Subject: Disinfection robots for our hospitals and schools

Dear design office,

We buy for a region's public hospitals, clinics and schools. Night staff now carry foggers from room to room. We want a self-driving indoor robot that follows stored routes and disinfects rooms with a dry mist. We will call off 300 a year by open tender, awarded on whole-life cost. Wear parts should therefore be ordinary trade items where possible, and our own technicians must be able to drain the robot and change its battery with hand tools.

It must turn on the spot in a 600 mm gap beside a bed, stay under 1.3 m so that staff see over it, and weigh no more than 85 kg empty. One fill must give 10 L of mist, from hypochlorous acid or 1.5% hydrogen peroxide, at 1 L/h or more. The mist should leave all round, at least 1 m above the floor. We expect six hours on a charge from a 24 V system that draws 140 W on average.

It cruises at 0.8 m/s and reaches 1.5 m/s. With a full tank it climbs 5 degree ramps on damp floors, and takes 10 mm door sills at cruising speed. It must notice people, furniture and stairs. The touchscreen and the emergency stop must lie between 800 and 1,100 mm above the floor, and the stop must follow IEC 60204-1.

It has to use the charging docks that we already own. Their two contacts stand 122 mm above the floor, 72 mm apart, and give up to 29.2 V and 10 A.

Our ceiling is 12,000 euros a robot, tooling included. We know you as assemblers of cleaning machines. Your moulding partner's presses take parts up to about 350 mm, and you have no metal welders.

Kind regards,
Regional Procurement Office

## Design

**What the night round asks**

1. **Loads.** I allow 75 kg empty. The robot carries 11 L: 10 L to mist, about 0.7 L that stays in the atomiser and 0.3 L that stays in the tank's sump. That makes 86 kg, or 844 N. On a 5 degree ramp, 844 × sin 5° = 74 N. On 170 mm wheels that is 74 / 2 × 0.085 = 3.1 N m each, and about 4 with an estimated rolling loss. The hardest moment for a wheel is taken as the whole 844 N on one side.

**Turning in a 600 mm gap**

2. **Round base, wheels on its centre line.** The base is 522 mm across, with a track of 400 mm, so turning sweeps hardly more than its own circle. Drive wheels at the rear casters, 172 mm back, would sweep a radius of 261 + 172 = 433 mm, or 866 mm across.

3. **Motors inside the wheels.** Even on a 600 mm base the tyres' inner faces would be 428 mm apart. The frame round the battery takes 236, which leaves 96 mm a side: too little for a gearmotor some 100 mm long and its suspension. Direct-drive hub motors give 5 N m rated and 15 peak. Their 200 rpm is 1.78 m/s. The hollow C45 axle is weakest at its clamp, 38 mm from the tyre's middle: 844 × 38 = 32 N m over about 350 mm³ is 91 MPa. Doubled for the notch at the flats, that is 182 MPa, against a yield of at least 305 for normalised C45.

**Grip on damp floors and sills**

4. **Sprung wheels among four casters.** With rigid wheels, front casters on a 10 mm sill would lift the middle by 10 × 190 / 352 = 5.4 mm and leave the tyres hanging. Each wheel can drop 10 mm instead. Its spring gives 12.2 N/mm × 13 mm = 159 N; the wheel's own weight makes that about 200 N. At a friction of 0.3, two tyres hold 120 N, against about 94 N on the ramp.

5. **An upright slide, not a trailing arm.** An arm would let driving and braking change the tyre's load. The carrier runs on two 12 mm shafts with two linear bushes on each. The tyre stands 53 mm outside the shafts and the bushes are 53 mm apart, so 844 N puts about 420 N on each bush. After 2.2 mm upward the carrier meets polyurethane stops, so that a pushed robot leans on its wide track.

**Liquid above electrics**

6. **Tank under the atomiser.** A tank on top could feed by gravity, but lifting 11 kg by 400 mm raises the centre of mass by 11 × 400 / 86 = 51 mm. It could also flood the atomiser. So the tank, with its sump, lies 401 to 613 mm up, and a small pump lifts the liquid.

7. **Constant depth over the discs.** Four ultrasonic discs give 4 × 0.3 = 1.2 L/h. A standpipe holds about 40 mm of liquid over them and returns the rest. Pump and lower float stand in a sump, so the tank above it runs empty.

8. **Air in dry, mist out high.** The blower draws filtered air through its own sealed duct. Fog rises through a 42 mm bore to four outlets, 1,130 mm above the floor.

9. **Materials for the liquids.** The tank is HDPE and the chamber PP, with silicone, FKM and EPDM seals; stainless screws close their lids. A drip tray drains under the robot, and so does an overfill, by its own pipe. The cable duct stands 30 mm above the top deck, so drips on that deck cannot run into it.

**A body without large moulds or metal welding**

10. **Bolted sheet frame.** The 8 mm steel base plate weighs about 10.8 kg and lies low. Bent walls and posts carry the decks. Above them, shelf tabs sit in slots of two uprights, and clinched nuts take the screws.

11. **Formed covers.** A body half is 673 mm high, far beyond the 350 mm press, and two large moulds would weigh on the price at 300 a year. Both halves are vacuum formed to one shape and differ only in their trimming. Base covers are flat ABS, bent hot. Only small, detailed pieces are injection moulded; the largest is the 310 mm screen pod.

**Power, sensing and stopping**

12. **Battery.** A 24 V, 35 Ah lithium iron phosphate pack holds 25.6 × 35 = 896 Wh, or 6.4 h at 140 W. Oscillator, computer, screen and small loads take about 128 W, which leaves little for driving.

13. **Sensors.** A laser scanner looks out of an open slot round the base. A depth camera and three ultrasonic sensors look forward, and six floor sensors watch for stairs.

14. **Stop.** The button cuts the mist and commands braking by wire; 1.5 s later a timer cuts the drives. Stopping from 1.5 m/s in that time needs 86 kg × 1 m/s² = 86 N, within the damp grip on a level floor, but not down a damp ramp. With ballast up to the 85 kg limit, the full robot has 96 kg and pulls 82 N down the ramp, so there the controller must keep below (120 − 82) / 96 × 1.5 = 0.6 m/s. A tenth less grip would leave (108 − 82) / 96 × 1.5 = 0.4 m/s, so the limit must be set by test.

15. **Cables and hoses.** Motor leads leave through the axles in a free bow that follows the suspension. One harness climbs the right-hand upright. The hoses hang above the tray, except the one for an overfill.

**Making**

- Frame: laser cut, bent, powder coated steel.
- Wheel carriers: milled aluminium; hubs and axles: turned.
- Tank: rotationally moulded, with a cheap mould for 300 a year.
- Pipes: sawn from stock tube. Flat seals: cut from sheet.
- Bought: motors, 6003 bearings, LM12UU bushes, casters, pump, blower, discs, electronics.

**Assembly and service**

1. Build the wheel units; bolt casters and frame walls to the base plate.
2. Stand the shafts; add wheels, stops, perches and springs.
3. Fit battery, rear panel and posts, then the sensor deck and the electronics drawer.
4. Add the top deck, the drip tray and the tower with the leak-tested tank.
5. Fit atomiser, air duct, riser, top plate with head, screen and covers.
6. Calibrate, run in and drain.

For draining, a tap behind a soft rear cover pulls out over a bucket. The battery slides out to the front once the base covers and the front skirt are off. Its strap comes out with it: one front screw, driven from above into the 8 mm base plate, holds it down, and its forked rear foot slides under a hook. Screws from below would mean raising the robot, and a rear one from above would be hard to reach behind the charging panel.

**Check against the brief**

- 600 mm gap: met. The base is 522 mm across, and the corners of the charging contacts sweep 530 mm. The bumper and the wider base asked for below must still fit.
- Under 1.3 m: met, 1,170 mm.
- 85 kg: met, 75 kg by the sum of the pieces.
- 10 L of mist: to be tested. The calculation gives just 10 L, without reserve, and depends on the float heights. For a reserve the tank must be larger, as its upper float already sits only 2 mm under its fitting in the lid.
- 1 L/h: 1.2 L/h rated; to be tested with both liquids, as is their long-term effect on the materials.
- Disinfecting with a dry mist: not shown. Droplet size and germ kill must be tested in a room.
- Stored routes: not shown. Scanner, encoders and computer are drawn, but the route software is still to be provided and tested.
- Mist all round above 1 m: met, four outlets at 1,130 mm.
- 24 V: met. Six hours and 140 W: to be tested with the parking brakes asked for below, as only 140 − 128 = 12 W are left for driving and for holding them open. Cruising takes (94 − 74) × 0.8 = 16 W at the tyres, so constant driving would miss the 140 W. The other loads must shrink, and the battery needs a reserve for ageing.
- 0.8 and 1.5 m/s: met, 1.78 m/s available, but down a damp ramp the stop allows 0.6 m/s at most.
- Damp 5 degree ramp: to be tested. The slope itself holds by calculation at a friction of 0.3, even with ballast, when the pull is 94 × 96 / 86 = 105 N against 120 N, but at its foot the wheels hang about 8 mm lower and grip less: 2 × 0.3 × (200 − 8 × 12.2) = 61 N. The pull there must be worked out; if it is higher, softer springs with the same fitted load must go in.
- 10 mm sills at cruising speed: to be tested. The small casters need that run-up; if they still stick, larger ones are needed.
- People, furniture: to be tested. There is no contact bumper; one that trips the stop must go round the base.
- Stairs: missed at speed. Damp braking from 1.5 m/s takes 86 × 1.5² / (2 × 120) = 0.8 m, and up to 0.9 m with ballast, but the floor sensors lead the front casters by only 0.08 m; the depth camera must find drops earlier.
- Screen and stop heights: met, 852 to 976 mm and 890 mm.
- IEC 60204-1: laid out as stop category 1; to be tested.
- Docks: the contacts match, at 122 mm height and 72 mm pitch; charging at the docks is to be tested.
- Trade wear parts: met for bearings, bushes, casters, shaft seals, O-rings and discs; missed for the flat lid gaskets, which we cut ourselves, and for the tyre, our own moulding bonded to its hub. The hub must take a bought tyre, which may alter the wheel's size. Would the buyer accept gaskets cut from trade sheet?
- Draining by hand: met, as the tap pulls out 190 mm and can hang below the sump's floor. Battery change with hand tools alone: met, as the strap's only screw is reached from above and the robot stays on its wheels.
- 350 mm press and no metal welding: met. The largest injection moulding is 310 mm wide, and no metal joint is welded.
- 12,000 euros and whole-life cost: not costed. Pieces, tooling, wear parts and service must be priced before release. Formed covers, one shape for both body halves and the bolted frame serve it.

Trade-offs, none of which I accept as drawn:

- A forward push of about 100 N at 1 m height may tip the robot with its casters blocked, an estimate still to be tested. The front casters already swivel just inside the skirt, so they must move outward together with a wider base, and ballast must go on the base plate, by amounts to be worked out within the 600 mm gap and 85 kg.
- Full motor torque would lift the front casters, so the controller must limit acceleration, to a value found by test.
- There is no parking brake; the robot creeps on a ramp and must not be parked there. Each drive wheel needs a spring-applied brake of more than 82 / 2 × 0.085 = 3.5 N m, ballast included, with a hand release. It must act on the tyre from above, as hub and carrier leave it no room.
- Some board leads share a plug type and can be swapped, so they are checked at the run-in. As service may swap them later, each needs a differently keyed plug.

The model that follows still lacks all these changes. I won't release it until everything here is settled.

design.py (build123d, millimetres) builds the pieces and their assembly, and ends with product, the parts list, where each made piece names the folder of its shop programs. Its other words: bodies: what moves as one, the first standing still; joins: how the copies of a body hold; joints: a tree, each at 0 in the pose drawn; stops: copies that meet at the end of a range; rolls: how it runs on the floor; springs: their two ends; cables: drawn only; order: each copy with the way it comes from, and how far; show: about six seconds of the product at work; along: threaded on before the wire is fixed; carries: the load of its use; yearly: how many are made in a year; spec: the ratings, loads, sizes and flows of such a product; drives: what moves each axis; tools: tool points with their payload. Part 1 of 6:

FILE: design.py
"""Dry-mist disinfection robot: a round differential-drive base under a body that holds tank, atomiser and screen."""

from functools import cache
from math import asin, atan, cos, degrees, radians, sin, sqrt, tan

from build123d import *


def grid(x, y, at=(0, 0)):
    """Four points, mirrored both ways about at."""
    return [(at[0] + i * x, at[1] + j * y) for i in (-1, 1) for j in (-1, 1)]


def pair(x, at=(0, 0)):
    return [(at[0] - x, at[1]), (at[0] + x, at[1])]


# ---------------------------------------------------------------- outside
# The screen faces -y. Angles round the robot count from the front toward +x.
HEIGHT, BASE_R = 1170, 261
SKIN = 3  # wall of covers and shells
WALL = 2.5  # wall of the mouldings
DRAFT = 0.6  # of hidden moulded faces
INNER_R, OUTER_R = WALL / 2, 1.5 * WALL  # where two moulded walls meet
SEAM = 0.6  # gap between covers
LEAD_IN = 0.5  # of seats and tabs
LINING_R = BASE_R - SKIN
PLATE_R = LINING_R - SKIN

# Skirt and base covers; their lower edges are given at the front and at the sides
SKIRT_EDGE, COVER_EDGE = (42, 31), (62, 86)
SKIRT_TOP = (82, 94)  # behind the covers
SKIRT_SCREWS = (-30, 0, 30)
RIM_Z = 275
SEAM_ANGLE, POST_ANGLE = 59, 61
POST_ANGLES = (POST_ANGLE, 180 - POST_ANGLE, 180 + POST_ANGLE, -POST_ANGLE)
COVER_SCREW_Z = (100, 246)
STRIP_SCREW_Z, STRIP_Z, STRIP_ANGLE = (130, 216), (93, 253), 12
SONAR_Z, SONAR_ANGLE = 203, 39
WINDOW, GRILLE = (48, 26), (52, 27)
GRILLE_SLOTS, GRILLE_PITCH, GRILLE_SLOT_W = 9, 4.6, 2.2
SONAR, SONAR_FACE = (44, 22, 12), (41.4, 19.4, 3.6)  # the closed face lies flush in its window
WINDOW_SONAR, GRILLE_SONAR, SONAR_GRIP = 4, 7.6, 6  # depth of the sensor's body behind the face
BONDING_LIP, LIP_T, SONAR_ROOT_R = 4, 1.3, 0.9
SHIELD_W, SHIELD_Z, SHIELD_KNEE, PANEL_DEPTH = 196, 228, (25, 233), 24
CAMERA_Z, PORT_X, PORT_D = 255, (-28, 3, 28), 17

# Light ring and body
RING_Z, RING_H, RING_R = 299, 29, 260
RING_SEAM = 2  # at the rear
SHELL_Z, BODY_TOP = 330, 1003
SHOULDER_Z, SHOULDER_R = 344, 10
FLARE_KNEE, WAIST, BODY_NECK = (217, 422), (206, 540), (196.5, 998)
TOP_EDGE_R, TOP_EDGE_ANGLE = 12, 40
BODY_LEAN = degrees(atan((WAIST[0] - BODY_NECK[0]) / (BODY_NECK[1] - WAIST[1])))
SPEAKER_X, SPEAKER_Z, GRILLE_GRID, GRILLE_HOLE = 52, 574, 8, 3.5
SHELL_SCREW_Z, SHELL_SCREW_ANGLE = (560, 745, 930), 2.6  # each side of the seams
FLARE_SCREW_Z, FLARE_SCREW_Y = (460, 365), 9.3  # the same on the flare
STOP_ANGLE, STOP_Z, STOP_HOLE = 202, 890, 22.3  # stop button, 22 mm standard
VENT, VENT_X, VENT_Z, VENT_PITCH, VENTS = (64, 6), 84, 900, 14, 6  # air inlet at the rear, behind the blower
FILTER = (96, 108, 10)  # behind the inlet, against the robot's own fog
TAP_Z, TAP_HOLE, TAP_COVER_LIP = 403, 64, (4, 1.5)  # drain tap behind a cover at the rear
TOP_COVER_R = 188
TOP_SEAL = (184, 194, 6)  # inner and outer radius, height: sponge under the top cover's edge, which the shells press into
SEAL_T, SEAL_SET = 2, 1.4  # sponge under the collar and behind the pod, squeezed 30%

# Screen pod and bezel
POD_W, POD_Z, POD_CORNER = 310, 782, 22
POD_GAP = 0.8  # all round, to the front shell
POD_BACK = -105
ARCH_W, ARCH_H = 220, 31
SCREEN_LEAN, BEZEL_FOOT = 25, (-213, 836)
POD_ROWS = [(0, 138, -1, 28), (-9, 148, -9, 31), (-23, 154, -17, 32), (-65, 162, -32, 28), (-140, 166, -46, 24)]  # depth, half width, lower edge, corner
POD_EAR_X, POD_EAR_DROP, POD_EAR_W = 138, 12, 16
POD_TOP_SCREWS = [(-90, -120), (90, -120)]
BEZEL, BEZEL_CORNER = (270, 175), 26
SCREEN_V, SCREEN_WINDOW = 86, (221, 138)  # 10.1 inch, 218 x 136 active
DISPLAY, DISPLAY_BOX = (232, 150, 8), (170, 100, 18)
SCREEN_GASKET, SCREEN_GASKET_SET = 3, 2
BEZEL_BOSSES = [(x, SCREEN_V + v) for x in (-125, 125) for v in (-48, 48)]
BEZEL_BOSS_H = SCREEN_GASKET_SET + DISPLAY[2]
BEZEL_LEDGE, BEZEL_LEDGE_AT = (20, 1.6), (0, SCREEN_V - DISPLAY[1] / 2 - 1.15)

# Collar, neck and head
COLLAR_W, COLLAR_H, COLLAR_CORNER, COLLAR_LEAN = 266, 37, 38, 7
COLLAR_L, COLLAR_RIBS, COLLAR_RIB = 200, 6, (1.6, 15)  # the ribs stiffen its flat top
COLLAR_BOSSES = [(x, y) for x in (-100, 100) for y in (-66, 66)]
COLLAR_GASKET_W = 6
NECK_Z = BODY_TOP + COLLAR_H
NECK_R, NECK_WAIST, NECK_H = 48, (59, 40), 74
NECK_SCREW_R, NECK_BOSS, NECK_RIB, NECK_INSERT = 39, (9, 8.5), 2, (5, 8)  # heat-set inserts M4, in bosses that are ribbed to the wall
NECK_SPACER, SPACER_HOLE = (10, 4.3), 10.6  # they stand the neck on the steel top plate, so that a pull on the head spares the collar
HEAD_Z, HEAD_R, HEAD_BAND = NECK_Z + NECK_H, 91, 33
HEAD_H, HEAD_CROWN_R = HEIGHT - HEAD_Z, 25
GATE_RELIEF = (8, 0.6)  # width and depth of the neck's pockets for the gates' vestiges on collar and head
HEAD_GATE_ANGLE = 6  # on the head's rim, from a rear outlet
OUTLETS, OUTLET_Z, OUTLET_D, OUTLET_DISH = 4, 16, 25, 30
SPOUT_D, SPOUT_BORE, NOZZLE_L = 18, 14, 10

# Thread-forming screws in plastic, and their bosses
TAPPER, TAPPER_PILOT, TAPPER_CLEAR, BOSS_D = 3.5, 2.8, 4, 7
COLLAR_TAPPER, COLLAR_PILOT, COLLAR_CLEAR, COLLAR_BOSS_D = 4.2, 3.4, 4.8, 8

# Metric screws: clearance hole, pitch, and head diameter and height
CLEAR = {3: 3.4, 4: 4.5, 5: 5.5, 6: 6.6, 8: 9}
COARSE_M6 = 7  # ISO 273 coarse, where a bolted frame meets a plate
PITCH = {3: 0.5, 4: 0.7, 5: 0.8, 6: 1, 8: 1.25, 10: 1.5, 12: 1.75}
CAP_HEAD = {3: (5.5, 3), 4: (7, 4), 5: (8.5, 5), 6: (10, 6), 8: (13, 8)}
BUTTON_HEAD = {3: (5.7, 1.65), 4: (7.6, 2.2), 5: (9.5, 2.75), 6: (10.5, 3.3)}
SUNK_HEAD = 2.24  # ISO 10642, in diameters
SUNK_DEPTH = 0.1  # of a countersunk head under a curved face

# ---------------------------------------------------------------- chassis, all
CASTER_H = 68
PLATE_T, DECK_T, FRAME_T, SHELF_T, THIN_T = 8, 4, 4, 3, 2  # sheet metal
PLATE_TOP = CASTER_H + PLATE_T
EDGE_BREAK = 0.4  # round the wheel wells, where hands reach under the base plate
DECK_Z = 266  # underside of the chassis deck
DECK_TOP = DECK_Z + DECK_T
TOP_DECK_Z = RING_Z + SKIN
TOP_DECK_TOP, TOP_DECK_R = TOP_DECK_Z + DECK_T, RING_R - SKIN - 0.1  # backs the light ring
FRAME_X, FRAME_L, FRAME_FLANGE = 118, 290, 32  # outer face of the inner frame walls, whose flanges guide the battery
FRAME_H = DECK_Z - PLATE_TOP
TAB_W, TAB_RELIEF, TAB_PLAY = 12, 4, 0.5  # tabs of the shelves, beyond the ends of their flanges
FRAME_SCREWS = [(x, y) for x in (-97, 97) for y in (-125, -65, 65, 125)]
FRAME_ARCH, FRAME_WINDOW, FRAME_WINDOW_AT = (64, 56), (56, 56), (90, 56)
HARNESS_WINDOW, HARNESS_WINDOW_AT, WINDOW_CORNER = (44, 28), (112, 160), 10
POST_D = 20
POST_R = PLATE_R - POST_D / 2
POST_PIN, POST_PINS, POST_PIN_HOLE = (2.5, 12), pair(5.5, (0, 3.5)), (2.6, 7)  # ISO 2338; they turn each post's threads to the covers
SLOT_POSTS, SLOT_POST_D = grid(135, 80), 14
LINER_SCREWS, LINER_HOLE = grid(150, 150), 4  # the liners may grow with heat
DUCT_AT, DUCT_D, DUCT_BORE, DUCT_SPIGOT = (-168, 118), 38, 28, 33  # the harness's way through the slot
DUCT_TOP, DUCT_GROMMET, DUCT_SEAL = 336, (39, 44), (10, 2)  # it stands 30 over the top deck, and is sealed to the deck and round its cables
DUCT_WAYS = {"light": ((-4, 7), 3), "stop": ((-4, 0), 3), "bus": ((-4, -7), 3), "supply": ((4, 7), 4.5), "screen": ((4, 0), 4), "ethernet": ((4, -7), 4)}  # place and size of each cable
RIM_RING, RIM_POST, RIM_POST_R, RIM_POSTS = (225, 256.8, 8), (7.1, 25), 233, 6  # backs the shells' rim and the light ring, on clinch standoffs
RIM_RING_Z = TOP_DECK_Z + RIM_POST[1]
DRAIN_AT, DRAIN_D, DRAIN_HOLE = (62, 171), 10, 13  # the drip tray's drain
SPILL_AT, SPILL, SPILL_HOLE, SPILL_GROMMET = (137, 122), (20, 16), 23, (26, 31)  # an overfill leaves under the robot by this pipe
CABLE_PASS = 12
CABLE_CLIP, CLIP_STAND, CLIP_EYE = (11, 20, 1.5), 7, 5.4  # self-adhesive

# Casters: twin wheels
CASTER_X, CASTER_WHEEL_D, CASTER_W, CASTER_TREAD = 100, 50, 54, 12
CASTER_Y, CASTER_TRAIL, CASTER_STEM = (-180, 172), 18, 12  # the front pair swivels just inside the skirt
CASTERS = [(x, y) for x in (-CASTER_X, CASTER_X) for y in CASTER_Y]

# Hub wheels; lengths along the axle count outward from the middle of the tyre
TRACK, TYRE_W = 400, 50
WHEEL_D, RIM_D, TYRE_HOLES, TYRE_HOLE_D, TYRE_SHOULDER = 170, 134, 36, 7, 5
AXLE_Z = WHEEL_D / 2
BEARING_BORE, BEARING_D, BEARING_W, BEARING_SPLIT = 17, 35, 10, 22.8  # 6003-2RS
OUTER_BEARING, INNER_BEARING = 20, -30.5
SEAL_D, SEAL_W, SEAL_AT = 28, 5, -37  # lip seal 17 x 28 x 5
HUB_JOINT, HUB_NOSE, NOSE_D, HUB_SCREWS, HUB_SCREW_R = -20, 35, 46, 6, 62
ROTOR_D, ROTOR_BORE, STACK, STATOR_D, STATOR_BORE, STATOR_HUB = 114, 103, 28, 102, 20, 20
KEY, KEY_DEPTH, KEY_AT = (6, 6, 14), 3.5, 6  # DIN 6885 A
AXLE_END, AXLE_FLAT, AXLE_FLAT_L, AXLE_COLLAR, AXLE_BORE = -62, 14, 24, 22, 10
LEAD_HOLE, LEAD_AT, LEAD_ANGLE = 9, -21.5, 45  # the slanted hole for the motor's lead, where it leaves the axis
LEAD_SPOT_D, LEAD_SPOT_AT = 10, 10  # the spot face that its drill starts on, and how far out along the hole it lies
LEAD_D, LEAD_SEAL = 7.5, (10.5, 8)  # the motor's lead (3 x 1.5 mm2 and 8 screened signal cores), and the rubber bush that shuts the axle round it
ENCODER_D, ENCODER_H, ENCODER_SCREW_R = 60, 11, 16.5
RIM_FLANGE, HUB_FLOOR, COVER_T, COVER_SPIGOT = (138, 3), 4, 5, 3.5
WHEEL_WELL, AXLE_WELL = (168, 230, 180), (96, 239, 54)  # from x, to x, length
WELL_CORNER = 12

# Suspension. Each wheel slides upright on two shafts, so that driving and braking don't change its load. The coil springs and the wheels' own weight press each tyre down with 200 N
# and leave 340 N of the empty robot's weight on the casters. A wheel that rises by 2 meets its two bump stops, so that a pushed robot leans on the wheels' wide track.
GUIDE_X, GUIDE_Y, GUIDE_D, DROOP = 147, 48, 12, 10
LINEAR_BUSH, BUSH_HOLE = (21, 30), 21.1  # LM12UU; one at each end of a bore takes the overhung wheel's moment, and all are bonded in while they stand on their shafts
SLIDE, SLIDE_FOOT, SLIDE_NOTCH, SLIDE_SEAT_Z = (30, 126, 100), 46, 66, 144  # the wheel carrier's bar, its foot, and its notch for the spring
CAP_X, CAP, CAP_SCREW_Y, CAP_GAP = 150, (46, 20, 15), 15, 0.8
SPRING_D, SPRING_WIRE, SPRING_COILS, SPRING_FREE, SPRING_L = 28, 3.5, 8.5, 83, 70  # 12.2 N/mm, 159 N as fitted
SEAT_D, SEAT_FLANGE, SEAT_H, SEAT_FLOOR = 20, (30, 3), 22, 10
SPRING_Z = SLIDE_SEAT_Z + SEAT_FLANGE[1]
SPRING_TOP = SPRING_Z + SPRING_L
PERCH_Z, PERCH_W, PERCH_L, PERCH_H, PERCH_SCREW = SPRING_TOP - FRAME_T, 124, 56, 46, (20, 32)
SPRING_PASS, SPRING_CAP, PRELOAD_SCREW_Y = 30, (32, 68), 26  # the spring drops through its perch, and two screws draw the cap down on it
BUFFER_D, BUMP_STOP_H, DROOP_STOP_H = 25, 32, 10  # polyurethane rings on the shafts; each bump stop takes 80 N/mm over 8 more of travel
GUIDE_L, GUIDE_WASHER = PERCH_Z - CASTER_H, (18, 6.4, 1.6)

# Battery and electronics
BATTERY, STRAP_W, STRAP_FOOT = (170, 300, 115), 40, 26  # 24 V 35 Ah
STRAP_PAD, STRAP_PAD_CORNER, STRAP_PAD_SET, BATTERY_PAD_Y, TANK_PAD_X = (40, 22, 5), 4, 3.4, 125, 80  # foam under the straps of battery and tank
BATTERY_SCREW_AT, HOOK_AT = [(0, y * (BATTERY[1] / 2 + 16)) for y in (-1, 1)]
HOOK_NECK, HOOK_HEAD, STRAP_FORK = (10, 2.3), (16, 2), 11  # the battery strap's forked rear foot slides under the hook's head
TRAY_Z, TRAY_Y, TRAY_NOTCH = 198, (-160, 150), (88, 28)  # a drawer; its notches for the motors' leads: from x, length
TRAY_TOP = TRAY_Z + SHELF_T
TRAY_GUIDE, TRAY_GUIDE_Z, TRAY_GROOVE, TRAY_PLAY = (12, 320, 25), 180, 6, 0.4
TRAY_GUIDE_X = FRAME_X - FRAME_T - TRAY_GUIDE[0] / 2
GUIDE_SCREW_Y, GUIDE_SCREW_Z, TRAY_SCREW_Z = 90, 188, 186
DRIVER, DRIVER_AT, DRIVER_HOLES = (136, 97, 31), (0, 0), (74, 38)
COMPUTER, COMPUTER_AT, COMPUTER_HOLES = (112, 96, 38), (-34, -106), (61, 36)
CONVERTER, CONVERTER_AT, CONVERTER_HOLES = (42, 34, 20), [(70, -82), (70, -130)], 26
FUSE_BLOCK, FUSE_BLOCK_AT, FUSE_BLOCK_HOLES, FUSE_WAYS = (50, 46, 30), (-160, 134), 30, (-16, -6, 6, 16)  # on the base plate, behind the rear cover
TIMER, TIMER_AT, TIMER_HOLES = (50, 46, 24), (62, 120), 30
RELAY, RELAY_Z, RELAY_SCREW_Y, LEAD_X = (70, 32, 24), 156, 25, 97.5  # inside each frame wall, in the motor's lead
EARTH_AT = (-7, 196)  # stud that bonds the frame to minus; the paint is masked round it
FLOOR_SENSOR, FLOOR_SENSOR_HOLES, FLOOR_SENSOR_R, FLOOR_SENSOR_ANGLE = (20, 14, 10), 14, 240, 52  # three round the front and three round the rear
FLOOR_PASS_AT, FLOOR_PASS_D, FLOOR_LANE, FLOOR_LINK = (76, 160), 10, (-70, 95), 45  # their cable under the base plate
BOARD, BOARD_HOLES, BOARD_T, STANDOFF_H, BOARD_AT = (100, 70), (46, 31), 1.6, 10, (-42, 108)
CONTACTOR, CONTACTOR_AT, CONTACTOR_HOLES = (34, 34, 52), (-50, 192), 23
MAIN_FUSE, MAIN_FUSE_AT, MAIN_FUSE_HOLES = (40, 20, 22), (44, 196), 26
DIODES = pair(112, (0, 196))  # for the hand socket and for the dock contacts, so that neither is fed by the other or by the battery
EAR_T = 3  # fixing ears of the bought units
LIDAR_Y, LIDAR_BASE, LIDAR_D, LIDAR_TOP, LIDAR_HOLES = -180, (58, 58, 20), 56, 297, 21
CAMERA, CAMERA_Y, CAMERA_HOLES = (80, 20, 20), -240, 30
SENSOR_Z = CAMERA_Z - CAMERA[2] / 2
SENSOR_HAT, SENSOR_SCREWS = (48, 76, 64), grid(64, 20, (0, LIDAR_Y))  # half width inside, over the feet, length
PANEL_Y, PANEL_W, PANEL_H, PANEL_FOOT, PANEL_SCREWS = 240, 130, 130, 27, [(-55, 223), (55, 223)]
CARRIER, CONTACT_Z = (120, 36, 15), 122
CONTACT, CONTACT_X, CONTACT_SCREW_X, CARRIER_SCREW_X = (40, 26, 4), 36, 9, 7
CONTACT_SLEEVE, SLEEVE_PASS, CONTACT_WASHER = (7, 4.2), 7.2, (12, 4.3, 1)  # the screws clamp the lugs through brass, not through the carrier
CONTACT_SPACER, LUG_STUDS = 8, {1: 0, 3: 90, 4: 180}  # the lugs lie 6 clear of the panel; the studs that have one, and the way that it points
LUG = {4: (8, 0.8, 4.5, 17), 6: (12, 1, 7, 22)}  # ring lugs: width and thickness of the tongue, diameter of the barrel, reach
SOCKET_X, SOCKET_Z, SOCKET_D, SOCKET_PORT = 32, 178, 19, 30  # hand charging socket and power switch
LED_R, LED_SECTION = 248, (6, 14)

# ---------------------------------------------------------------- upper frame and mist unit, all
UPRIGHT_X, UPRIGHT_FLANGE, UPRIGHT_FOOT = 150, 22, (28, 180)
UPRIGHT_Y = -POD_BACK
UPRIGHT_SCREWS = grid(UPRIGHT_X + 17, 65)
UPRIGHT_WINDOWS, UPRIGHT_WINDOW_Y, UPRIGHT_WINDOW_W = [(335, 395), (450, 675), (860, 955)], 54, 56
UPRIGHT_PASS_Z, UPRIGHT_PASS_D = (655, 904), 20  # for cables
WEB_LANES = {"supply": (34, (436, 690)), "bus": (18, (436, 690)), "screen": (-60, (436, 845)), "ethernet": (-72, (436, 845))}  # up the right upright: y, heights of the clips
STOP_LANE_X, STOP_CLIP_Z = -138, (450, 650, 840)
CRADLE_TOP, SHELF_TOP, TOP_PLATE_TOP = 433, 723, BODY_TOP - SKIN
SHELF_L, SHELF_FLANGE, SHELF_DROP, SHELF_SCREW_Y, SHELF_SCREW_DROP, TONGUE_W = 200, 160, 28, 70, 18, 240
RAIL_W, RAIL_Z, RAIL_FOOT, RAIL_SCREW = 28, (545, 945), 24, 15
LOWER_RAIL_Z, LOWER_RAIL_TIP, RAIL_SLOT, RAIL_PLAY = 485, (246, RIM_RING_Z - 2), 6, 0.4  # its tip stands against the inner side of a slot in the rim ring
MIST_BOARD_Z = 790
DRIP_TRAY, DRIP_TRAY_Y, DRIP_T = (244, 366, 20), 41, 2.5
TANK, TANK_Y, TANK_CORNER, TANK_EDGE, TANK_WALL = (244, 312, 180), 26, 62, 12, 4  # 11.9 L inside
TANK_TOP = CRADLE_TOP + TANK[2]
BAFFLE_R, BAFFLE_DEPTH = 26, 20  # flutes in the tank's sides
SUMP_D, SUMP_H = 172, 32  # under the mouth; pump, overflow pipe and lower float stand in it, so that the tank above runs empty
SUMP_X, SUMP_Y, SUMP_HOLE, ELBOW_DROP = -30, 16, 12, 16  # its drain
SUMP_FLOOR, ELBOW_Z = CRADLE_TOP - SUMP_H + TANK_WALL, CRADLE_TOP - SUMP_H - ELBOW_DROP
TANK_MOUTH, TANK_LID_D, TANK_LID_T, TANK_SCREWS, TANK_SCREW_R = 108, 148, 6, 8, 64
GASKET_T, GASKET_SET = 4, 2.8  # closed-cell silicone sponge; collars and sleeves stop it at 30%
FLOAT_SEAL, FLOAT_SEAL_SET = (16, 2), 1.6
TANK_LID_Z = TANK_TOP + GASKET_SET
TANK_STRAP_Y, TANK_STRAP_W, TANK_STRAP_SCREW = 88, 22, 135
FEED_AT, RETURN_AT, PIPE, OVERFLOW = (0, -36), (0, 36), (10, 6), (20, 16)  # outside and bore
TANK_FLOAT_AT, GLAND_AT, FULL_Z = (36, 0), (-34, 16), 596  # the upper float calls the tank full with 10 L to mist
PIPE_TOP, PIPE_BOTTOM, PUMP, PUMP_Z, PUMP_H, PUMP_FOOT_Y = 648, 590, (36, 36), SUMP_FLOOR + 3, 60, 5
OVERFLOW_Z = SUMP_FLOOR + 5  # it ends under the lowest level, so that the blower's 2 mbar stay out of the tank
HOSE_WALL, HOSE_GRIP = 2, 16
SPILL_SPIGOT_AT, SPILL_TOP, SPILL_BEND = (70, SPILL_AT[1]), 643, 33  # the bow vents the tank, and spills 65 under the chamber's floor
CHAMBER_R, CHAMBER_H, CHAMBER_FLANGE_R, CHAMBER_SCREWS, CHAMBER_SCREW_R = 80, 105, 98, 6, 90
CHAMBER_FEET, CHAMBER_FOOT_H = grid(20, 20) + grid(42, 42), 9  # one on each side of each disc, so that the floor can't bow off its O-ring
SPIGOT_L, LIQUID_DEPTH, LID_RIM = 32, 40, (2, 12)  # the rim keeps the lid flat between its screws
DISCS, DISC_D, DISC_H, DISC_EYE, DISC_RING = grid(31, 31), 22, 7.4, 15, (16, 2)  # 20 mm discs in their holders
CLAMP_PLATE, CLAMP_SCREWS, SHELF_WINDOW = (212, 140), grid(96, 54), 156  # the window is open to the rear, and passes the tank's lid
CHAMBER_Z = SHELF_TOP + THIN_T + CHAMBER_FOOT_H
CHAMBER_LID_Z = CHAMBER_Z + CHAMBER_H + GASKET_SET
BLOWER_X, BLOWER_DUCT, BAFFLE_L, BLOWER_SCREW, BLOWER_FLANGE = 54, (22, 32), 42, 20, (50, 44)
BLOWER_AXIS, BLOWER_EYE, INLET_SEAL = (-21, 56), 50, (66, 52, 6)  # a sponge ring on the air duct is squeezed 28% round the blower's eye
AIR_LEG, AIR_LEG_X, AIR_BOX, AIR_BOX_SET = (42, 76), 92, (80, 92), 2.5  # the duct from filter to blower; its rim presses into the filter's frame
AIR_EAR, AIR_SCREW_X, AIR_SCREW_Z = (32, 48), 138, (884, 916)
SPLASH_R, SPLASH_DROP, SPLASH_POST_R, CHAMBER_FLOAT_AT = 38, 22, 31, (-60, 0)
VALVE_THREAD, VALVE_BOSS, VALVE_CORE, VALVE_H, VALVE_BARB = (12, 1.5, 12), (17, 14), 10, 40, 20  # M12 x 1.5 on a sealing washer
VALVE_Z = CHAMBER_Z - VALVE_BOSS[1] - FLOAT_SEAL_SET
HOSE_Z, HOSE_TOP, RETURN_HOSE_TOP = PIPE_TOP - HOSE_GRIP, CHAMBER_Z - SPIGOT_L + HOSE_GRIP, VALVE_Z - VALVE_H - VALVE_BARB + HOSE_GRIP
CLIP_W, PUMP_BODY, FLOAT_THREAD, TANK_FLOAT_L, CHAMBER_FLOAT_L = 7, 42, 10, 200, 88
RISER_D, RISER_BORE, RISER_SOCKET, RISER_PASS = 50, 42, (50.1, 55, 16), 64
RISER_RING, RISER_GROOVE, RISER_GROOVE_AT = (46, 2.5), 3.4, 7  # O-ring 46 x 2.5
RISER_Z = CHAMBER_LID_Z + SKIN
RISER_L, RISER_SPIGOT, NECK_SOCKET = 176, (49.6, 38), (49.8, 36)  # the riser slides 19 up into the neck, clear of the lid's socket
FILLER_Y, FILLER_PASS, FILLER_FLANGE, FILLER_WELL, FILLER_DEPTH, FILLER_SPOUT = 143, (108, 56), (124, 72), (100, 48), 24, 24
FILLER_PIPE, FILLER_SEAL_D = (32, 28), 40
FLAP_AXIS, FLAP_PIN, FLAP_KNURL, FLAP_LUG_X, FLAP_OPEN = (-30, 5.5), (2, 50), (2.1, 4), 21, 120.8
FILLER_PIPE_Z, FILLER_HOSE_Z = (595, 951), (933, 973)
TAP_EAR_Y, TAP_EAR, TAP_PASS, TAP_D, TAP_PLUG_AT, DRAIN_HOSE = 148, (60, 52), 28, 24, 40, (12, 8)
DRAIN_SLACK, DRAIN_BEND = [(SUMP_X, 2), (SUMP_X, -36), (-72, -86), (-72, -136), (0, -136), (0, 54)], 35  # the tap pulls out 190, over a bucket
DRAIN_LOOP = [*((*p, ELBOW_Z) for p in DRAIN_SLACK), (0, 100, TAP_Z), (0, 134, TAP_Z)]  # it passes under the sump, and rises to the tap
TAP_SPOUT, TAP_CAP_L = TAP_PLUG_AT + 24, 8
SPEAKER_Y, SPEAKER_D, SPEAKER_HOLES_Z, SPEAKER_FOOT_SCREWS = -172, 40, 25, [(-40, -152), (40, -152)]
AMPLIFIER_Z, AMPLIFIER_HOLES = 500, 24
ANTENNA, ANTENNAS, ANTENNA_PASS = (48, 14, 1), pair(90, (0, 28)), (-50, -50)  # under the collar's top, a quarter wave from the steel
FILLER_MOUTH, FILLER_CORNER = 27, 28
BOARD_CORNER, BOARD_HOLE_D, STANDOFF_D = 3, 3.2, 4.2
CLINCH_BODY, CLINCH_HOLE = {4: (7.9, 2), 5: (8.7, 2), 6: (11, 4)}, {4: 5.4, 5: 6.4, 6: 8.7}  # self-clinching nuts
LOCK_NUT = {4: (7, 3.2, 5), 6: (10, 5.2, 7)}  # ISO 10511: across flats, height of the hexagon and in all
NUT_M6 = (10, 5.2)  # ISO 4032
RIVET_NUT, RIVET_NUT_HEAD, LID_SLEEVE = (6, 15), (9, 0.8), (6, 4.2)  # M4, closed end; the sleeves stand on their heads
BATTERY_POLES = [(34, 150), (-30, 165), (-62, 165), (32, 178)]  # plus, minus, charging port, switch input
CHASSIS_PLUGS = {"supply": (38, -12), "driver": (32, -23), "computer": (-32, -26), "right sonar": (-10, -22), "middle sonar": (-3, -22), "left sonar": (4, -22),
                 "floor": (11, -22), "contactor": (-6, 28), "charge": (-26, 28), "mist board": (-38, 2.5), "stop": (-38, 10), "light": (-38, 17)}
MIST_PLUGS = {"supply": (-34, -1), "bus": (-18, -1), "pump": (-4, -1), "tank float": (14, -1), "valve": (34, -1),
              "oscillator": (-34, 1), "chamber float": (0, 1), "blower": (34, 1)}  # along the lower and the upper edge
CHARGE_PINS = 4  # between the outer pins of a three-way JST PH header
STUD_X, STUD_H, LED_START, STOP_TRAVEL = 10, 8, 220, 4


# ---------------------------------------------------------------- features that many pieces share
CUT = Mode.SUBTRACT
UP, DOWN = (Align.CENTER, Align.CENTER, Align.MIN), (Align.CENTER, Align.CENTER, Align.MAX)


def outward(angle):
    return Vector(sin(radians(angle)), -cos(radians(angle)), 0)


def radial(angle, r, z, lean=0):
    """A plane that looks out from the robot's axis, with its y upward."""
    out = outward(angle)
    return Plane(out * r + Vector(0, 0, z), outward(angle + 90), out * cos(radians(lean)) + Vector(0, 0, sin(radians(lean))))


def on_body(angle, z):
    """The plane that touches the body's cone from outside."""
    return radial(angle, WAIST[0] - (z - WAIST[1]) * tan(radians(BODY_LEAN)), z, BODY_LEAN)


def on_flare(angle, z):
    """The plane that touches the flare from outside."""
    upper = Edge.make_tangent_arc(WAIST, Vector(WAIST) - Vector(BODY_NECK), FLARE_KNEE)
    arc = upper if z > FLARE_KNEE[1] else Edge.make_tangent_arc(FLARE_KNEE, upper % 1, (BASE_R, SHOULDER_Z))
    lean = asin((arc.arc_center.Y - z) / arc.radius)
    return radial(angle, arc.arc_center.X - arc.radius * cos(lean), z, degrees(lean))


def flare_seat(seam, side, z):
    """The seat of a screw on one side of a seam."""
    return on_flare(seam + side * degrees(asin(FLARE_SCREW_Y / on_flare(90, z).origin.X)), z)


def circle_of(count, r, start=0):
    return [(r * cos(radians(start + 360 * k / count)), r * sin(radians(start + 360 * k / count))) for k in range(count)]


def outline(points, plane=Plane.XZ):
    with BuildSketch(plane) as shape:
        Polygon(*points, align=None)
    return shape.sketch


def rounded(size, corner, at=(0, 0), plane=Plane.XY):
    with BuildSketch(plane) as shape:
        with Locations(at):
            RectangleRounded(size[0], size[1], corner)
    return shape.sketch


def oval(size, at=(0, 0), plane=Plane.XY, grow=0):
    with BuildSketch(plane) as shape:
        with Locations(at):
            SlotOverall(size[0] + 2 * grow, size[1] + 2 * grow)
    return shape.sketch


def folded(path, t, plane=Plane.XZ):
    """Section of a sheet t thick along its middle line, bent at an inner radius of t."""
    path = [Vector(p) for p in path]
    ways = [(b - a).normalized() for a, b in zip(path, path[1:])]
    sides = [Vector(-w.Y, w.X) for w in ways]
    mitres = [sides[0], *((a + b) / (1 + a.dot(b)) for a, b in zip(sides, sides[1:])), sides[-1]]
    with BuildSketch(plane) as section:
        Polygon(*(p + m * t / 2 for p, m in zip(path, mitres)), *(p - m * t / 2 for p, m in zip(path[::-1], mitres[::-1])), align=None)
        for p, m, a, b in zip(path[1:], mitres[1:], ways, ways[1:]):
            inward = m * t / 2 * (1 if a.cross(b).Z > 0 else -1)
            fillet(section.vertices().sort_by_distance(p + inward)[0], t)
            fillet(section.vertices().sort_by_distance(p - inward)[0], 2 * t)
    return section.sketch


def holes(points, d, depth, plane=Plane.XY):
    """Plain holes that reach depth to both sides of the plane."""
    with Locations(*(plane.location * Pos(p) for p in points)):
        Cylinder(d / 2, 2 * depth, mode=CUT)


def blind_threads(places, m, depth):
    """Tapped holes into the faces that the places look out of; the drill goes three pitches further."""
    r, deeper = (m - PITCH[m]) / 2, depth + 3 * PITCH[m]
    with BuildPart() as hole:
        revolve(outline([(0, 1), (m / 2, 1), (m / 2, -depth), (r, -depth), (r, -deeper), (0, -deeper - r * tan(radians(31)))]))
    with Locations(*places):
        add(hole.part, mode=CUT)


def blind_holes(places, d, depth):
    """Drilled holes into the faces that the places look out of."""
    with BuildPart() as hole:
        revolve(outline([(0, 1), (d / 2, 1), (d / 2, -depth), (0, -depth - d / 2 * tan(radians(31)))]))
    with Locations(*places):
        add(hole.part, mode=CUT)


def tab_places(flange):
    """Where the tabs of a shelf with flanges of that length lie, along its wall."""
    return [side * (flange / 2 + TAB_RELIEF + TAB_W / 2) for side in (-1, 1)]


def tab_slots(flange, under, t):
    """Slots in a wall t thick, on whose floors the tabs of a shelf lie."""
    with BuildSketch(Plane.YZ) as slots:
        with Locations(*((y, under) for y in tab_places(flange))):
            Rectangle(TAB_W + TAB_PLAY, SHELF_T + TAB_PLAY, align=(Align.CENTER, Align.MIN))
    extrude(slots.sketch, t, both=True, mode=CUT)


def countersinks(places, m, depth, sunk=SUNK_DEPTH):
    """Clearance holes with a 90 degree seat for ISO 10642 heads."""
    head, r = SUNK_HEAD * m / 2, CLEAR[m] / 2
    with BuildPart() as hole:
        revolve(outline([(0, 0.5), (head, 0.5), (head, -sunk), (r, r - head - sunk), (r, -depth), (0, -depth)]))
    with Locations(*places):
        add(hole.part, mode=CUT)


def pins(points, d, z, length, mode=Mode.ADD, widen=False):
    """Drafted bosses, or their core pins, from height z over length (down if negative), d across at the far end."""
    root = d / 2 + abs(length) * tan(radians(DRAFT)) * (-1 if widen else 1)
    with Locations(*(Pos(*p, z) for p in points)):
        Cone(*((root, d / 2) if length > 0 else (d / 2, root)), abs(length), align=UP if length > 0 else DOWN, mode=mode)


def curved_wall(r, start, span, low, high):
    """A wall of cover thickness round the robot's axis, r outside."""
    plane = Plane((0, 0, 0), outward(start), outward(start - 90))
    revolve(outline([(r - SKIN, low), (r, low), (r, high), (r - SKIN, high)], plane), Axis.Z, span)


def sweep_edge(front, side, mode=CUT):
    """Trims a base panel to an edge that runs from one height at the front to another at the sides."""
    with BuildSketch(Plane.XZ) as below:
        with BuildLine():
            ThreePointArc((-BASE_R - 1, side), (0, front), (BASE_R + 1, side))
            Polyline((BASE_R + 1, side), (BASE_R + 1, 0), (-BASE_R - 1, 0), (-BASE_R - 1, side))
        make_face()
    extrude(below.sketch, BASE_R + 1, both=True, mode=mode)


# ---------------------------------------------------------------- patterns that two pieces share
SKIRT_SEATS = [radial(a, LINING_R, CASTER_H + PLATE_T / 2) for a in SKIRT_SCREWS]
SIDE_COVER_SEATS = [radial(a, BASE_R, z) for a in POST_ANGLES[:2] for z in COVER_SCREW_Z]
STRIP_SEATS = [radial(0, LINING_R, z) for z in STRIP_SCREW_Z]
SHELL_SEATS = [on_body(side * (90 - SHELL_SCREW_ANGLE), z) for side in (-1, 1) for z in SHELL_SCREW_Z] + [flare_seat(side * 90, -side, z) for side in (-1, 1) for z in FLARE_SCREW_Z]
POD_SEATS = [Plane.XY.offset(BODY_TOP - 0.2).shift_origin((*p, BODY_TOP - 0.2)) for p in POD_TOP_SCREWS]
SPEAKER_HOLES = [(x + i * GRILLE_GRID, SPEAKER_Z + j * GRILLE_GRID) for x in (-SPEAKER_X, SPEAKER_X) for i in range(-2, 3) for j in range(-2, 3) if abs(i * j) < 4]
HEAD_OUTLETS = [radial(360 * k / OUTLETS, HEAD_R, OUTLET_Z) for k in range(OUTLETS)]
POSTS = [tuple(outward(a) * POST_R)[:2] for a in POST_ANGLES]
POST_PIN_POINTS = [tuple(outward(a) * (POST_R - y) + outward(a + 90) * x)[:2] for a in POST_ANGLES for x, y in POST_PINS]
GUIDES = grid(GUIDE_X, GUIDE_Y)
FLOOR_ANGLES = [half + side * FLOOR_SENSOR_ANGLE for half in (0, 180) for side in (-1, 0, 1)]
FLOOR_SCREWS = [tuple(outward(a) * FLOOR_SENSOR_R + outward(a + 90) * x)[:2] for a in FLOOR_ANGLES for x, _ in pair(FLOOR_SENSOR_HOLES)]
RIM_POST_POINTS = circle_of(RIM_POSTS, RIM_POST_R, 30)
NECK_BOSSES = circle_of(4, NECK_SCREW_R, 45)
HUB_SCREW_POINTS = circle_of(HUB_SCREWS, HUB_SCREW_R)
ENCODER_SCREWS = circle_of(2, ENCODER_SCREW_R)
POWER_SCREWS = pair(CONTACTOR_HOLES, CONTACTOR_AT) + pair(MAIN_FUSE_HOLES, MAIN_FUSE_AT) + pair(FUSE_BLOCK_HOLES, FUSE_BLOCK_AT) + [p for at in DIODES for p in pair(MAIN_FUSE_HOLES, at)]
UNIT_SCREWS = grid(*DRIVER_HOLES, DRIVER_AT) + grid(*COMPUTER_HOLES, COMPUTER_AT) + pair(TIMER_HOLES, TIMER_AT) + [p for at in CONVERTER_AT for p in pair(CONVERTER_HOLES, at)]
SENSOR_UNIT_SCREWS = grid(LIDAR_HOLES, LIDAR_HOLES, (0, LIDAR_Y)) + pair(CAMERA_HOLES, (0, CAMERA_Y))
CONTACT_SCREWS = [p for at in pair(CONTACT_X) for p in pair(CONTACT_SCREW_X, at)]
SHELF_SCREWS = [(y, top - SHELF_SCREW_DROP) for top in (CRADLE_TOP, SHELF_TOP, TOP_PLATE_TOP) for y in (-SHELF_SCREW_Y, SHELF_SCREW_Y)]
RAIL_SCREW_Z, LOWER_RAIL_SCREW_Z = (RAIL_Z[0] - RAIL_SCREW, RAIL_Z[1] + RAIL_SCREW), LOWER_RAIL_Z + RAIL_SCREW
TANK_STRAP_SCREWS = grid(TANK_STRAP_SCREW, TANK_STRAP_Y)
TANK_SCREW_POINTS = circle_of(TANK_SCREWS, TANK_SCREW_R)
CHAMBER_SCREW_POINTS = circle_of(CHAMBER_SCREWS, CHAMBER_SCREW_R, 30)
BLOWER_SCREWS = pair(BLOWER_SCREW, (BLOWER_X, 0))
SPEAKER_SCREWS = grid(SPEAKER_X, SPEAKER_HOLES_Z, (0, SPEAKER_Z)) + pair(AMPLIFIER_HOLES, (0, AMPLIFIER_Z))
RAIL_SEATS = [on_body(90 + side * SHELL_SCREW_ANGLE, z) for side in (-1, 1) for z in SHELL_SCREW_Z]
LOWER_RAIL_SEATS = [flare_seat(90, side, z) for side in (-1, 1) for z in FLARE_SCREW_Z]


# ---------------------------------------------------------------- base covers
def shield(grow=0):
    """Outline of the sensor panel, seen from the front; it runs on above the rim."""
    x, z = SHIELD_KNEE
    over = (2 * SHIELD_W / 2 - x, 2 * RIM_Z - z)
    with BuildSketch(Plane.XZ) as shape:
        with BuildLine():
            ThreePointArc((-x, z), (0, SHIELD_Z), (x, z))
            Polyline((x, z), over, (-over[0], over[1]), (-x, z))
        make_face()
        if grow:
            offset(amount=grow)
    return shape.sketch


def make_skirt():
    gap = degrees(SEAM / LINING_R)
    with BuildPart() as skirt:
        curved_wall(LINING_R, gap / 2 - 90, 180 - gap, min(SKIRT_EDGE) - 1, max(SKIRT_TOP) + 1)
        sweep_edge(*SKIRT_EDGE)
        sweep_edge(*SKIRT_TOP, Mode.INTERSECT)
        countersinks(SKIRT_SEATS, 3, SKIN + 1)
    return skirt.part


def base_panel(middle, half):
    gap = degrees(SEAM / BASE_R)
    curved_wall(BASE_R, middle - half + gap / 2, 2 * half - gap, min(COVER_EDGE) - 1, RIM_Z)
    sweep_edge(*COVER_EDGE)


def make_front_cover():
    with BuildPart() as cover:
        base_panel(0, SEAM_ANGLE)
        extrude(shield(), BASE_R + 1, dir=(0, -1, 0), mode=CUT)
        for angle, size in ((-SONAR_ANGLE, WINDOW), (0, GRILLE), (SONAR_ANGLE, WINDOW)):
            extrude(oval(size, plane=radial(angle, BASE_R, SONAR_Z), grow=0.3), 3 * SKIN, both=True, mode=CUT)
    return cover.part


def make_rear_cover():
    with BuildPart() as cover:
        base_panel(180, SEAM_ANGLE)
        rear = radial(180, BASE_R, 0)
        spread = 2 * (CARRIER[0] / 2 + 2) / sqrt(BASE_R ** 2 - (CARRIER[0] / 2) ** 2)  # the window's sides are square to the sheet
        loft([rounded((spread * y, CARRIER[1] + 3), 6, (0, CONTACT_Z), radial(180, y, 0)) for y in (BASE_R - 6 * SKIN, BASE_R + 1)], ruled=True, mode=CUT)
        holes([(x, SOCKET_Z) for x in (-SOCKET_X, SOCKET_X)], SOCKET_PORT, 4 * SKIN, rear)
    return cover.part


def make_side_cover():
    with BuildPart() as cover:
        base_panel(90, 90 - SEAM_ANGLE)
        countersinks(SIDE_COVER_SEATS, 3, SKIN + 1)
    return cover.part


def make_seam_strip():  # bonded behind the edges of the front and rear covers
    with BuildPart() as strip:
        curved_wall(LINING_R, -STRIP_ANGLE / 2, STRIP_ANGLE, *STRIP_Z)
        holes([(0, z) for z in COVER_SCREW_Z], CLEAR[3], 2 * SKIN, radial(0, LINING_R, 0))
        countersinks(STRIP_SEATS, 3, SKIN + 1)
    return strip.part


def make_sensor_panel():
    low = SHIELD_Z - 2 * BONDING_LIP
    with BuildPart() as face:
        curved_wall(BASE_R, -30, 60, low, RIM_Z + 1)
        front = split(shield(-SEAM), Plane.XY.offset(RIM_Z), Keep.BOTTOM, mode=Mode.PRIVATE)
        extrude(Pos(0, PANEL_DEPTH - BASE_R) * front, PANEL_DEPTH + 1, dir=(0, -1, 0), taper=DRAFT, mode=Mode.INTERSECT)
    with BuildPart() as panel:
        revolve(outline([(LINING_R - LIP_T, low), (LINING_R, low), (LINING_R, DECK_TOP - 1), (LINING_R - LIP_T, DECK_TOP - 1)]))  # bonding lip
        extrude(shield(BONDING_LIP), BASE_R + 1, dir=(0, -1, 0), mode=Mode.INTERSECT)
        add(face.part)
        with Locations(*(radial(0, BASE_R - 3 * SKIN, 0).location * Pos(x, CAMERA_Z) for x in PORT_X)):
            Cone(PORT_D / 2 - 0.15, PORT_D / 2 + 0.05, 4 * SKIN, align=UP, mode=CUT)
    return panel.part


def base_cylinder(r, mode):
    """A cylinder about the robot's axis, for pieces whose origin lies on the base cover."""
    with Locations((0, 0, -BASE_R)):
        Cylinder(r, 100, rotation=(90, 0, 0), mode=mode)


def sonar_insert(size, depth):
    """An oval plug flush with the cover, with a bonding lip and a collar for the sensor behind it."""
    with BuildPart() as lip:
        extrude(oval(size, grow=BONDING_LIP), -4 * SKIN)
        base_cylinder(LINING_R, Mode.INTERSECT)
    with BuildPart() as collar:
        extrude(oval(SONAR, grow=1.9), -depth - SONAR_GRIP, taper=DRAFT)
        base_cylinder(LINING_R, Mode.INTERSECT)
    with BuildPart() as pocket:
        extrude(oval(SONAR), -depth - SONAR_GRIP, taper=-DRAFT)
        base_cylinder(LINING_R, Mode.INTERSECT)
    with BuildPart() as insert:
        extrude(oval(size), -2 * SKIN, taper=-1)
        base_cylinder(BASE_R, Mode.INTERSECT)
        add(lip.part)
        base_cylinder(LINING_R - LIP_T, CUT)
        add(collar.part)
        fillet(insert.edges(Select.NEW), SONAR_ROOT_R)
        add(pocket.part, mode=CUT)
    return insert.part


def make_sonar_window():
    with BuildPart() as window:
        add(sonar_insert(WINDOW, WINDOW_SONAR))
        extrude(oval(SONAR_FACE, grow=0.3), -2 * SKIN, taper=DRAFT, mode=CUT)
    return window.part


def make_sonar_grille():
    with BuildPart() as grille:
        add(sonar_insert(GRILLE, GRILLE_SONAR))
        with BuildSketch():
            with GridLocations(GRILLE_PITCH, 1, GRILLE_SLOTS, 1):
                Rectangle(GRILLE_SLOT_W, GRILLE[1])
            SlotOverall(SONAR[0] - 1, SONAR[1] - 1, mode=Mode.INTERSECT)
        extrude(amount=-2 * SKIN, taper=1, mode=CUT)
    return grille.part


def make_light_ring():
    gap = degrees(RING_SEAM / RING_R)
    with BuildPart() as ring:
        curved_wall(RING_R, 180 + gap / 2, 360 - gap, 0, RING_H)
    return ring.part

# ---------------------------------------------------------------- body shells
@cache
def body_section(inset=0):
    """Half section of the body, inset from its outside; it runs on past both rims and closes in two cones."""
    lip = Vector(BODY_NECK) + Vector(-sin(radians(TOP_EDGE_ANGLE)), cos(radians(TOP_EDGE_ANGLE))) * 30
    low, run = SHELL_Z - 12, tan(radians(10))
    with BuildSketch(Plane.XZ) as section:
        with BuildLine():
            cone = Line(BODY_NECK, WAIST)
            upper = TangentArc(WAIST, FLARE_KNEE, tangent=cone % 1)
            TangentArc(FLARE_KNEE, (BASE_R, SHOULDER_Z), tangent=upper % 1)
            Polyline((BASE_R, SHOULDER_Z), (BASE_R, low), (-20, low - (BASE_R + 20) * run), (-20, lip.Y + (lip.X + 20) * run), lip, BODY_NECK)
        make_face()
        fillet(section.vertices().sort_by_distance((BASE_R, SHOULDER_Z, 0))[0], SHOULDER_R)
        fillet(section.vertices().sort_by_distance((*BODY_NECK, 0))[0], TOP_EDGE_R)
        if inset:
            offset(amount=-inset, kind=Kind.INTERSECTION)
        split(bisect_by=Plane.YZ)
    return section.sketch


def half_shell():
    """The half of the body that looks toward -y, with the holes for its seam screws."""
    with BuildPart() as shell:
        revolve(body_section() - body_section(SKIN))
        with Locations((0, -SEAM / 2, SHELL_Z)):
            Box(3 * BASE_R, 2 * BASE_R, BODY_TOP - SHELL_Z, align=(Align.CENTER, Align.MAX, Align.MIN), mode=Mode.INTERSECT)
        countersinks(SHELL_SEATS, 3, SKIN + 1)
    return shell.part


def pod_outline(inset=0, y=0, above=0):
    """The screen pod seen from the front, in the robot's heights: rounded corners with an arch between them."""
    with BuildSketch(Plane.XZ.offset(-y)) as shape:
        with BuildLine():
            ThreePointArc((-ARCH_W / 2, POD_Z), (0, POD_Z + ARCH_H), (ARCH_W / 2, POD_Z))
            Polyline((ARCH_W / 2, POD_Z), (POD_W / 2, POD_Z), (POD_W / 2, BODY_TOP + above), (-POD_W / 2, BODY_TOP + above), (-POD_W / 2, POD_Z), (-ARCH_W / 2, POD_Z))
        make_face()
        fillet([v for v in shape.vertices() if v.Y < POD_Z + 1], POD_CORNER)
        if inset:
            offset(amount=-inset, kind=Kind.INTERSECTION)
    return shape.sketch


def make_front_shell():
    with BuildPart() as shell:
        add(half_shell())
        extrude(pod_outline(-POD_GAP, above=20), BASE_R, dir=(0, -1, 0), mode=CUT)
        holes(SPEAKER_HOLES, GRILLE_HOLE, 20, Plane.XZ.offset(WAIST[0] - 10))
    return shell.part


def make_rear_shell():  # drawn looking toward -y, and turned round in the robot
    with BuildPart() as shell:
        add(half_shell())
        holes([(0, 0)], STOP_HOLE, 3 * SKIN, on_body(STOP_ANGLE - 180, STOP_Z))
        with BuildSketch(Plane.XZ):
            with Locations((-VENT_X, VENT_Z)), GridLocations(1, VENT_PITCH, 1, VENTS):
                SlotOverall(*VENT)
            with Locations((0, TAP_Z)):
                Circle(TAP_HOLE / 2)
        extrude(amount=BASE_R, mode=CUT)
    return shell.part


def make_drain_cover():  # a soft plug that follows the rear shell
    (lip, t), r = TAP_COVER_LIP, TAP_HOLE / 2
    layers = []
    for outer, inner, radius in ((-t, 0, r + lip), (0, 2 * SKIN, r + 0.5), (0.5, 3 * SKIN, r - 2.5)):
        with BuildPart() as layer:
            revolve(body_section(outer) - body_section(inner))
            with Locations((0, -BASE_R, TAP_Z)):
                Cylinder(radius, BASE_R, rotation=(90, 0, 0), mode=Mode.INTERSECT)
        layers.append(layer.part)
    with BuildPart() as cap:  # over the tap's spout, against drips
        with BuildSketch(Plane.XZ.offset(TAP_EAR_Y + TAP_SPOUT - TAP_CAP_L)):
            with Locations((0, TAP_Z)):
                Circle(DRAIN_HOSE[0] / 2 + HOSE_WALL)
                Circle(DRAIN_HOSE[0] / 2 - 0.4, mode=CUT)
        extrude(amount=TAP_HOLE)
        revolve(body_section(), mode=Mode.INTERSECT)
    with BuildPart() as cover:
        add(layers[:2])
        add(layers[2], mode=CUT)
        add(cap.part)
    return cover.part


def make_top_cover():
    with BuildPart() as cover:
        with BuildSketch():
            Circle(TOP_COVER_R)
            with Locations((0, POD_BACK + SEAL_SET)):
                Rectangle(3 * TOP_COVER_R, TOP_COVER_R, align=(Align.CENTER, Align.MAX), mode=CUT)
        extrude(amount=SKIN)
        holes([(0, 0)], RISER_SOCKET[1] + 3, SKIN)
        extrude(oval(FILLER_PASS, (0, FILLER_Y)), SKIN, mode=CUT)
        holes(COLLAR_BOSSES, COLLAR_CLEAR, SKIN)
        holes(NECK_BOSSES, SPACER_HOLE, SKIN)
        holes([ANTENNA_PASS], CABLE_PASS, SKIN)
    return cover.part


def make_rim_ring():
    inner, outer, t = RIM_RING
    with BuildPart() as ring:
        with BuildSketch():
            Circle(outer)
            Circle(inner, mode=CUT)
            with Locations(*pair(LOWER_RAIL_TIP[0] - SHELF_T / 2 + (RAIL_SLOT - RAIL_PLAY) / 2)):
                Rectangle(RAIL_SLOT, RAIL_W + 2 * RAIL_PLAY, mode=CUT)
        extrude(amount=t)
        holes(RIM_POST_POINTS, CLEAR[4], t)
    return ring.part


# ---------------------------------------------------------------- screen pod
SCREEN_PLANE = Plane((0, *BEZEL_FOOT), (1, 0, 0), (0, -cos(radians(SCREEN_LEAN)), sin(radians(SCREEN_LEAN))))


@cache
def pod_body(inset=0):
    """The pod as a solid, inset from its outside: a soft nose behind the bezel, within the drafted outline."""
    reach, top = POD_BACK - BEZEL_FOOT[0] + 10, 240
    with BuildPart() as nose:
        loft([rounded((2 * (half - inset), top - low - inset), corner - inset, (0, (top + low + inset) / 2), SCREEN_PLANE.offset(depth - inset * (0.5 if depth else 1)))
              for depth, half, low, corner in POD_ROWS])
    with BuildPart() as pod:
        loft([pod_outline(inset, POD_BACK), pod_outline(inset + reach * tan(radians(DRAFT)), POD_BACK - reach)], ruled=True)
        add(nose.part, mode=Mode.INTERSECT)
    return pod.part


def pod_opening():
    """Room for the display and the bezel's bosses, drawn on the pod's face."""
    with BuildSketch(SCREEN_PLANE.offset(-WALL / 2)) as opening:
        with Locations((0, SCREEN_V)):
            RectangleRounded(DISPLAY[0] + 4, DISPLAY[1] + 5.5, 2)
        with Locations(*((x * 0.95, v) for x, v in BEZEL_BOSSES)):
            RectangleRounded(24, 14, 3)
    return opening.sketch


def pod_moulding():
    with BuildPart() as hollow:
        add(pod_body(WALL))
        fillet(hollow.edges() - hollow.faces().sort_by(Axis.Y)[-1].edges(), INNER_R)
    with BuildPart() as pod:
        add(pod_body())
        add(hollow.part, mode=CUT)
        extrude(pod_opening(), 2 * WALL, dir=(0, 1, 0), both=True, mode=CUT)
        with BuildSketch(Plane.XZ.offset(-POD_BACK)):  # ears for the frame
            with Locations(*((x, POD_Z - POD_EAR_DROP) for x in (-POD_EAR_X, POD_EAR_X))):
                Circle(POD_EAR_W / 2)
                Rectangle(POD_EAR_W, POD_EAR_DROP + WALL, align=(Align.CENTER, Align.MIN))
                Circle(CLEAR[4] / 2, mode=CUT)
        extrude(amount=WALL)
        with Locations(*((x, POD_BACK, TOP_PLATE_TOP) for x, _ in POD_TOP_SCREWS)):  # pads on the top plate
            Box(12, 31, 1.5, align=(Align.CENTER, Align.MAX, Align.MIN))
    return pod.part


def make_screen_pod():
    with BuildPart() as pod:
        add(pod_moulding())
        countersinks(POD_SEATS, 3, 2 * WALL)
    return pod.part
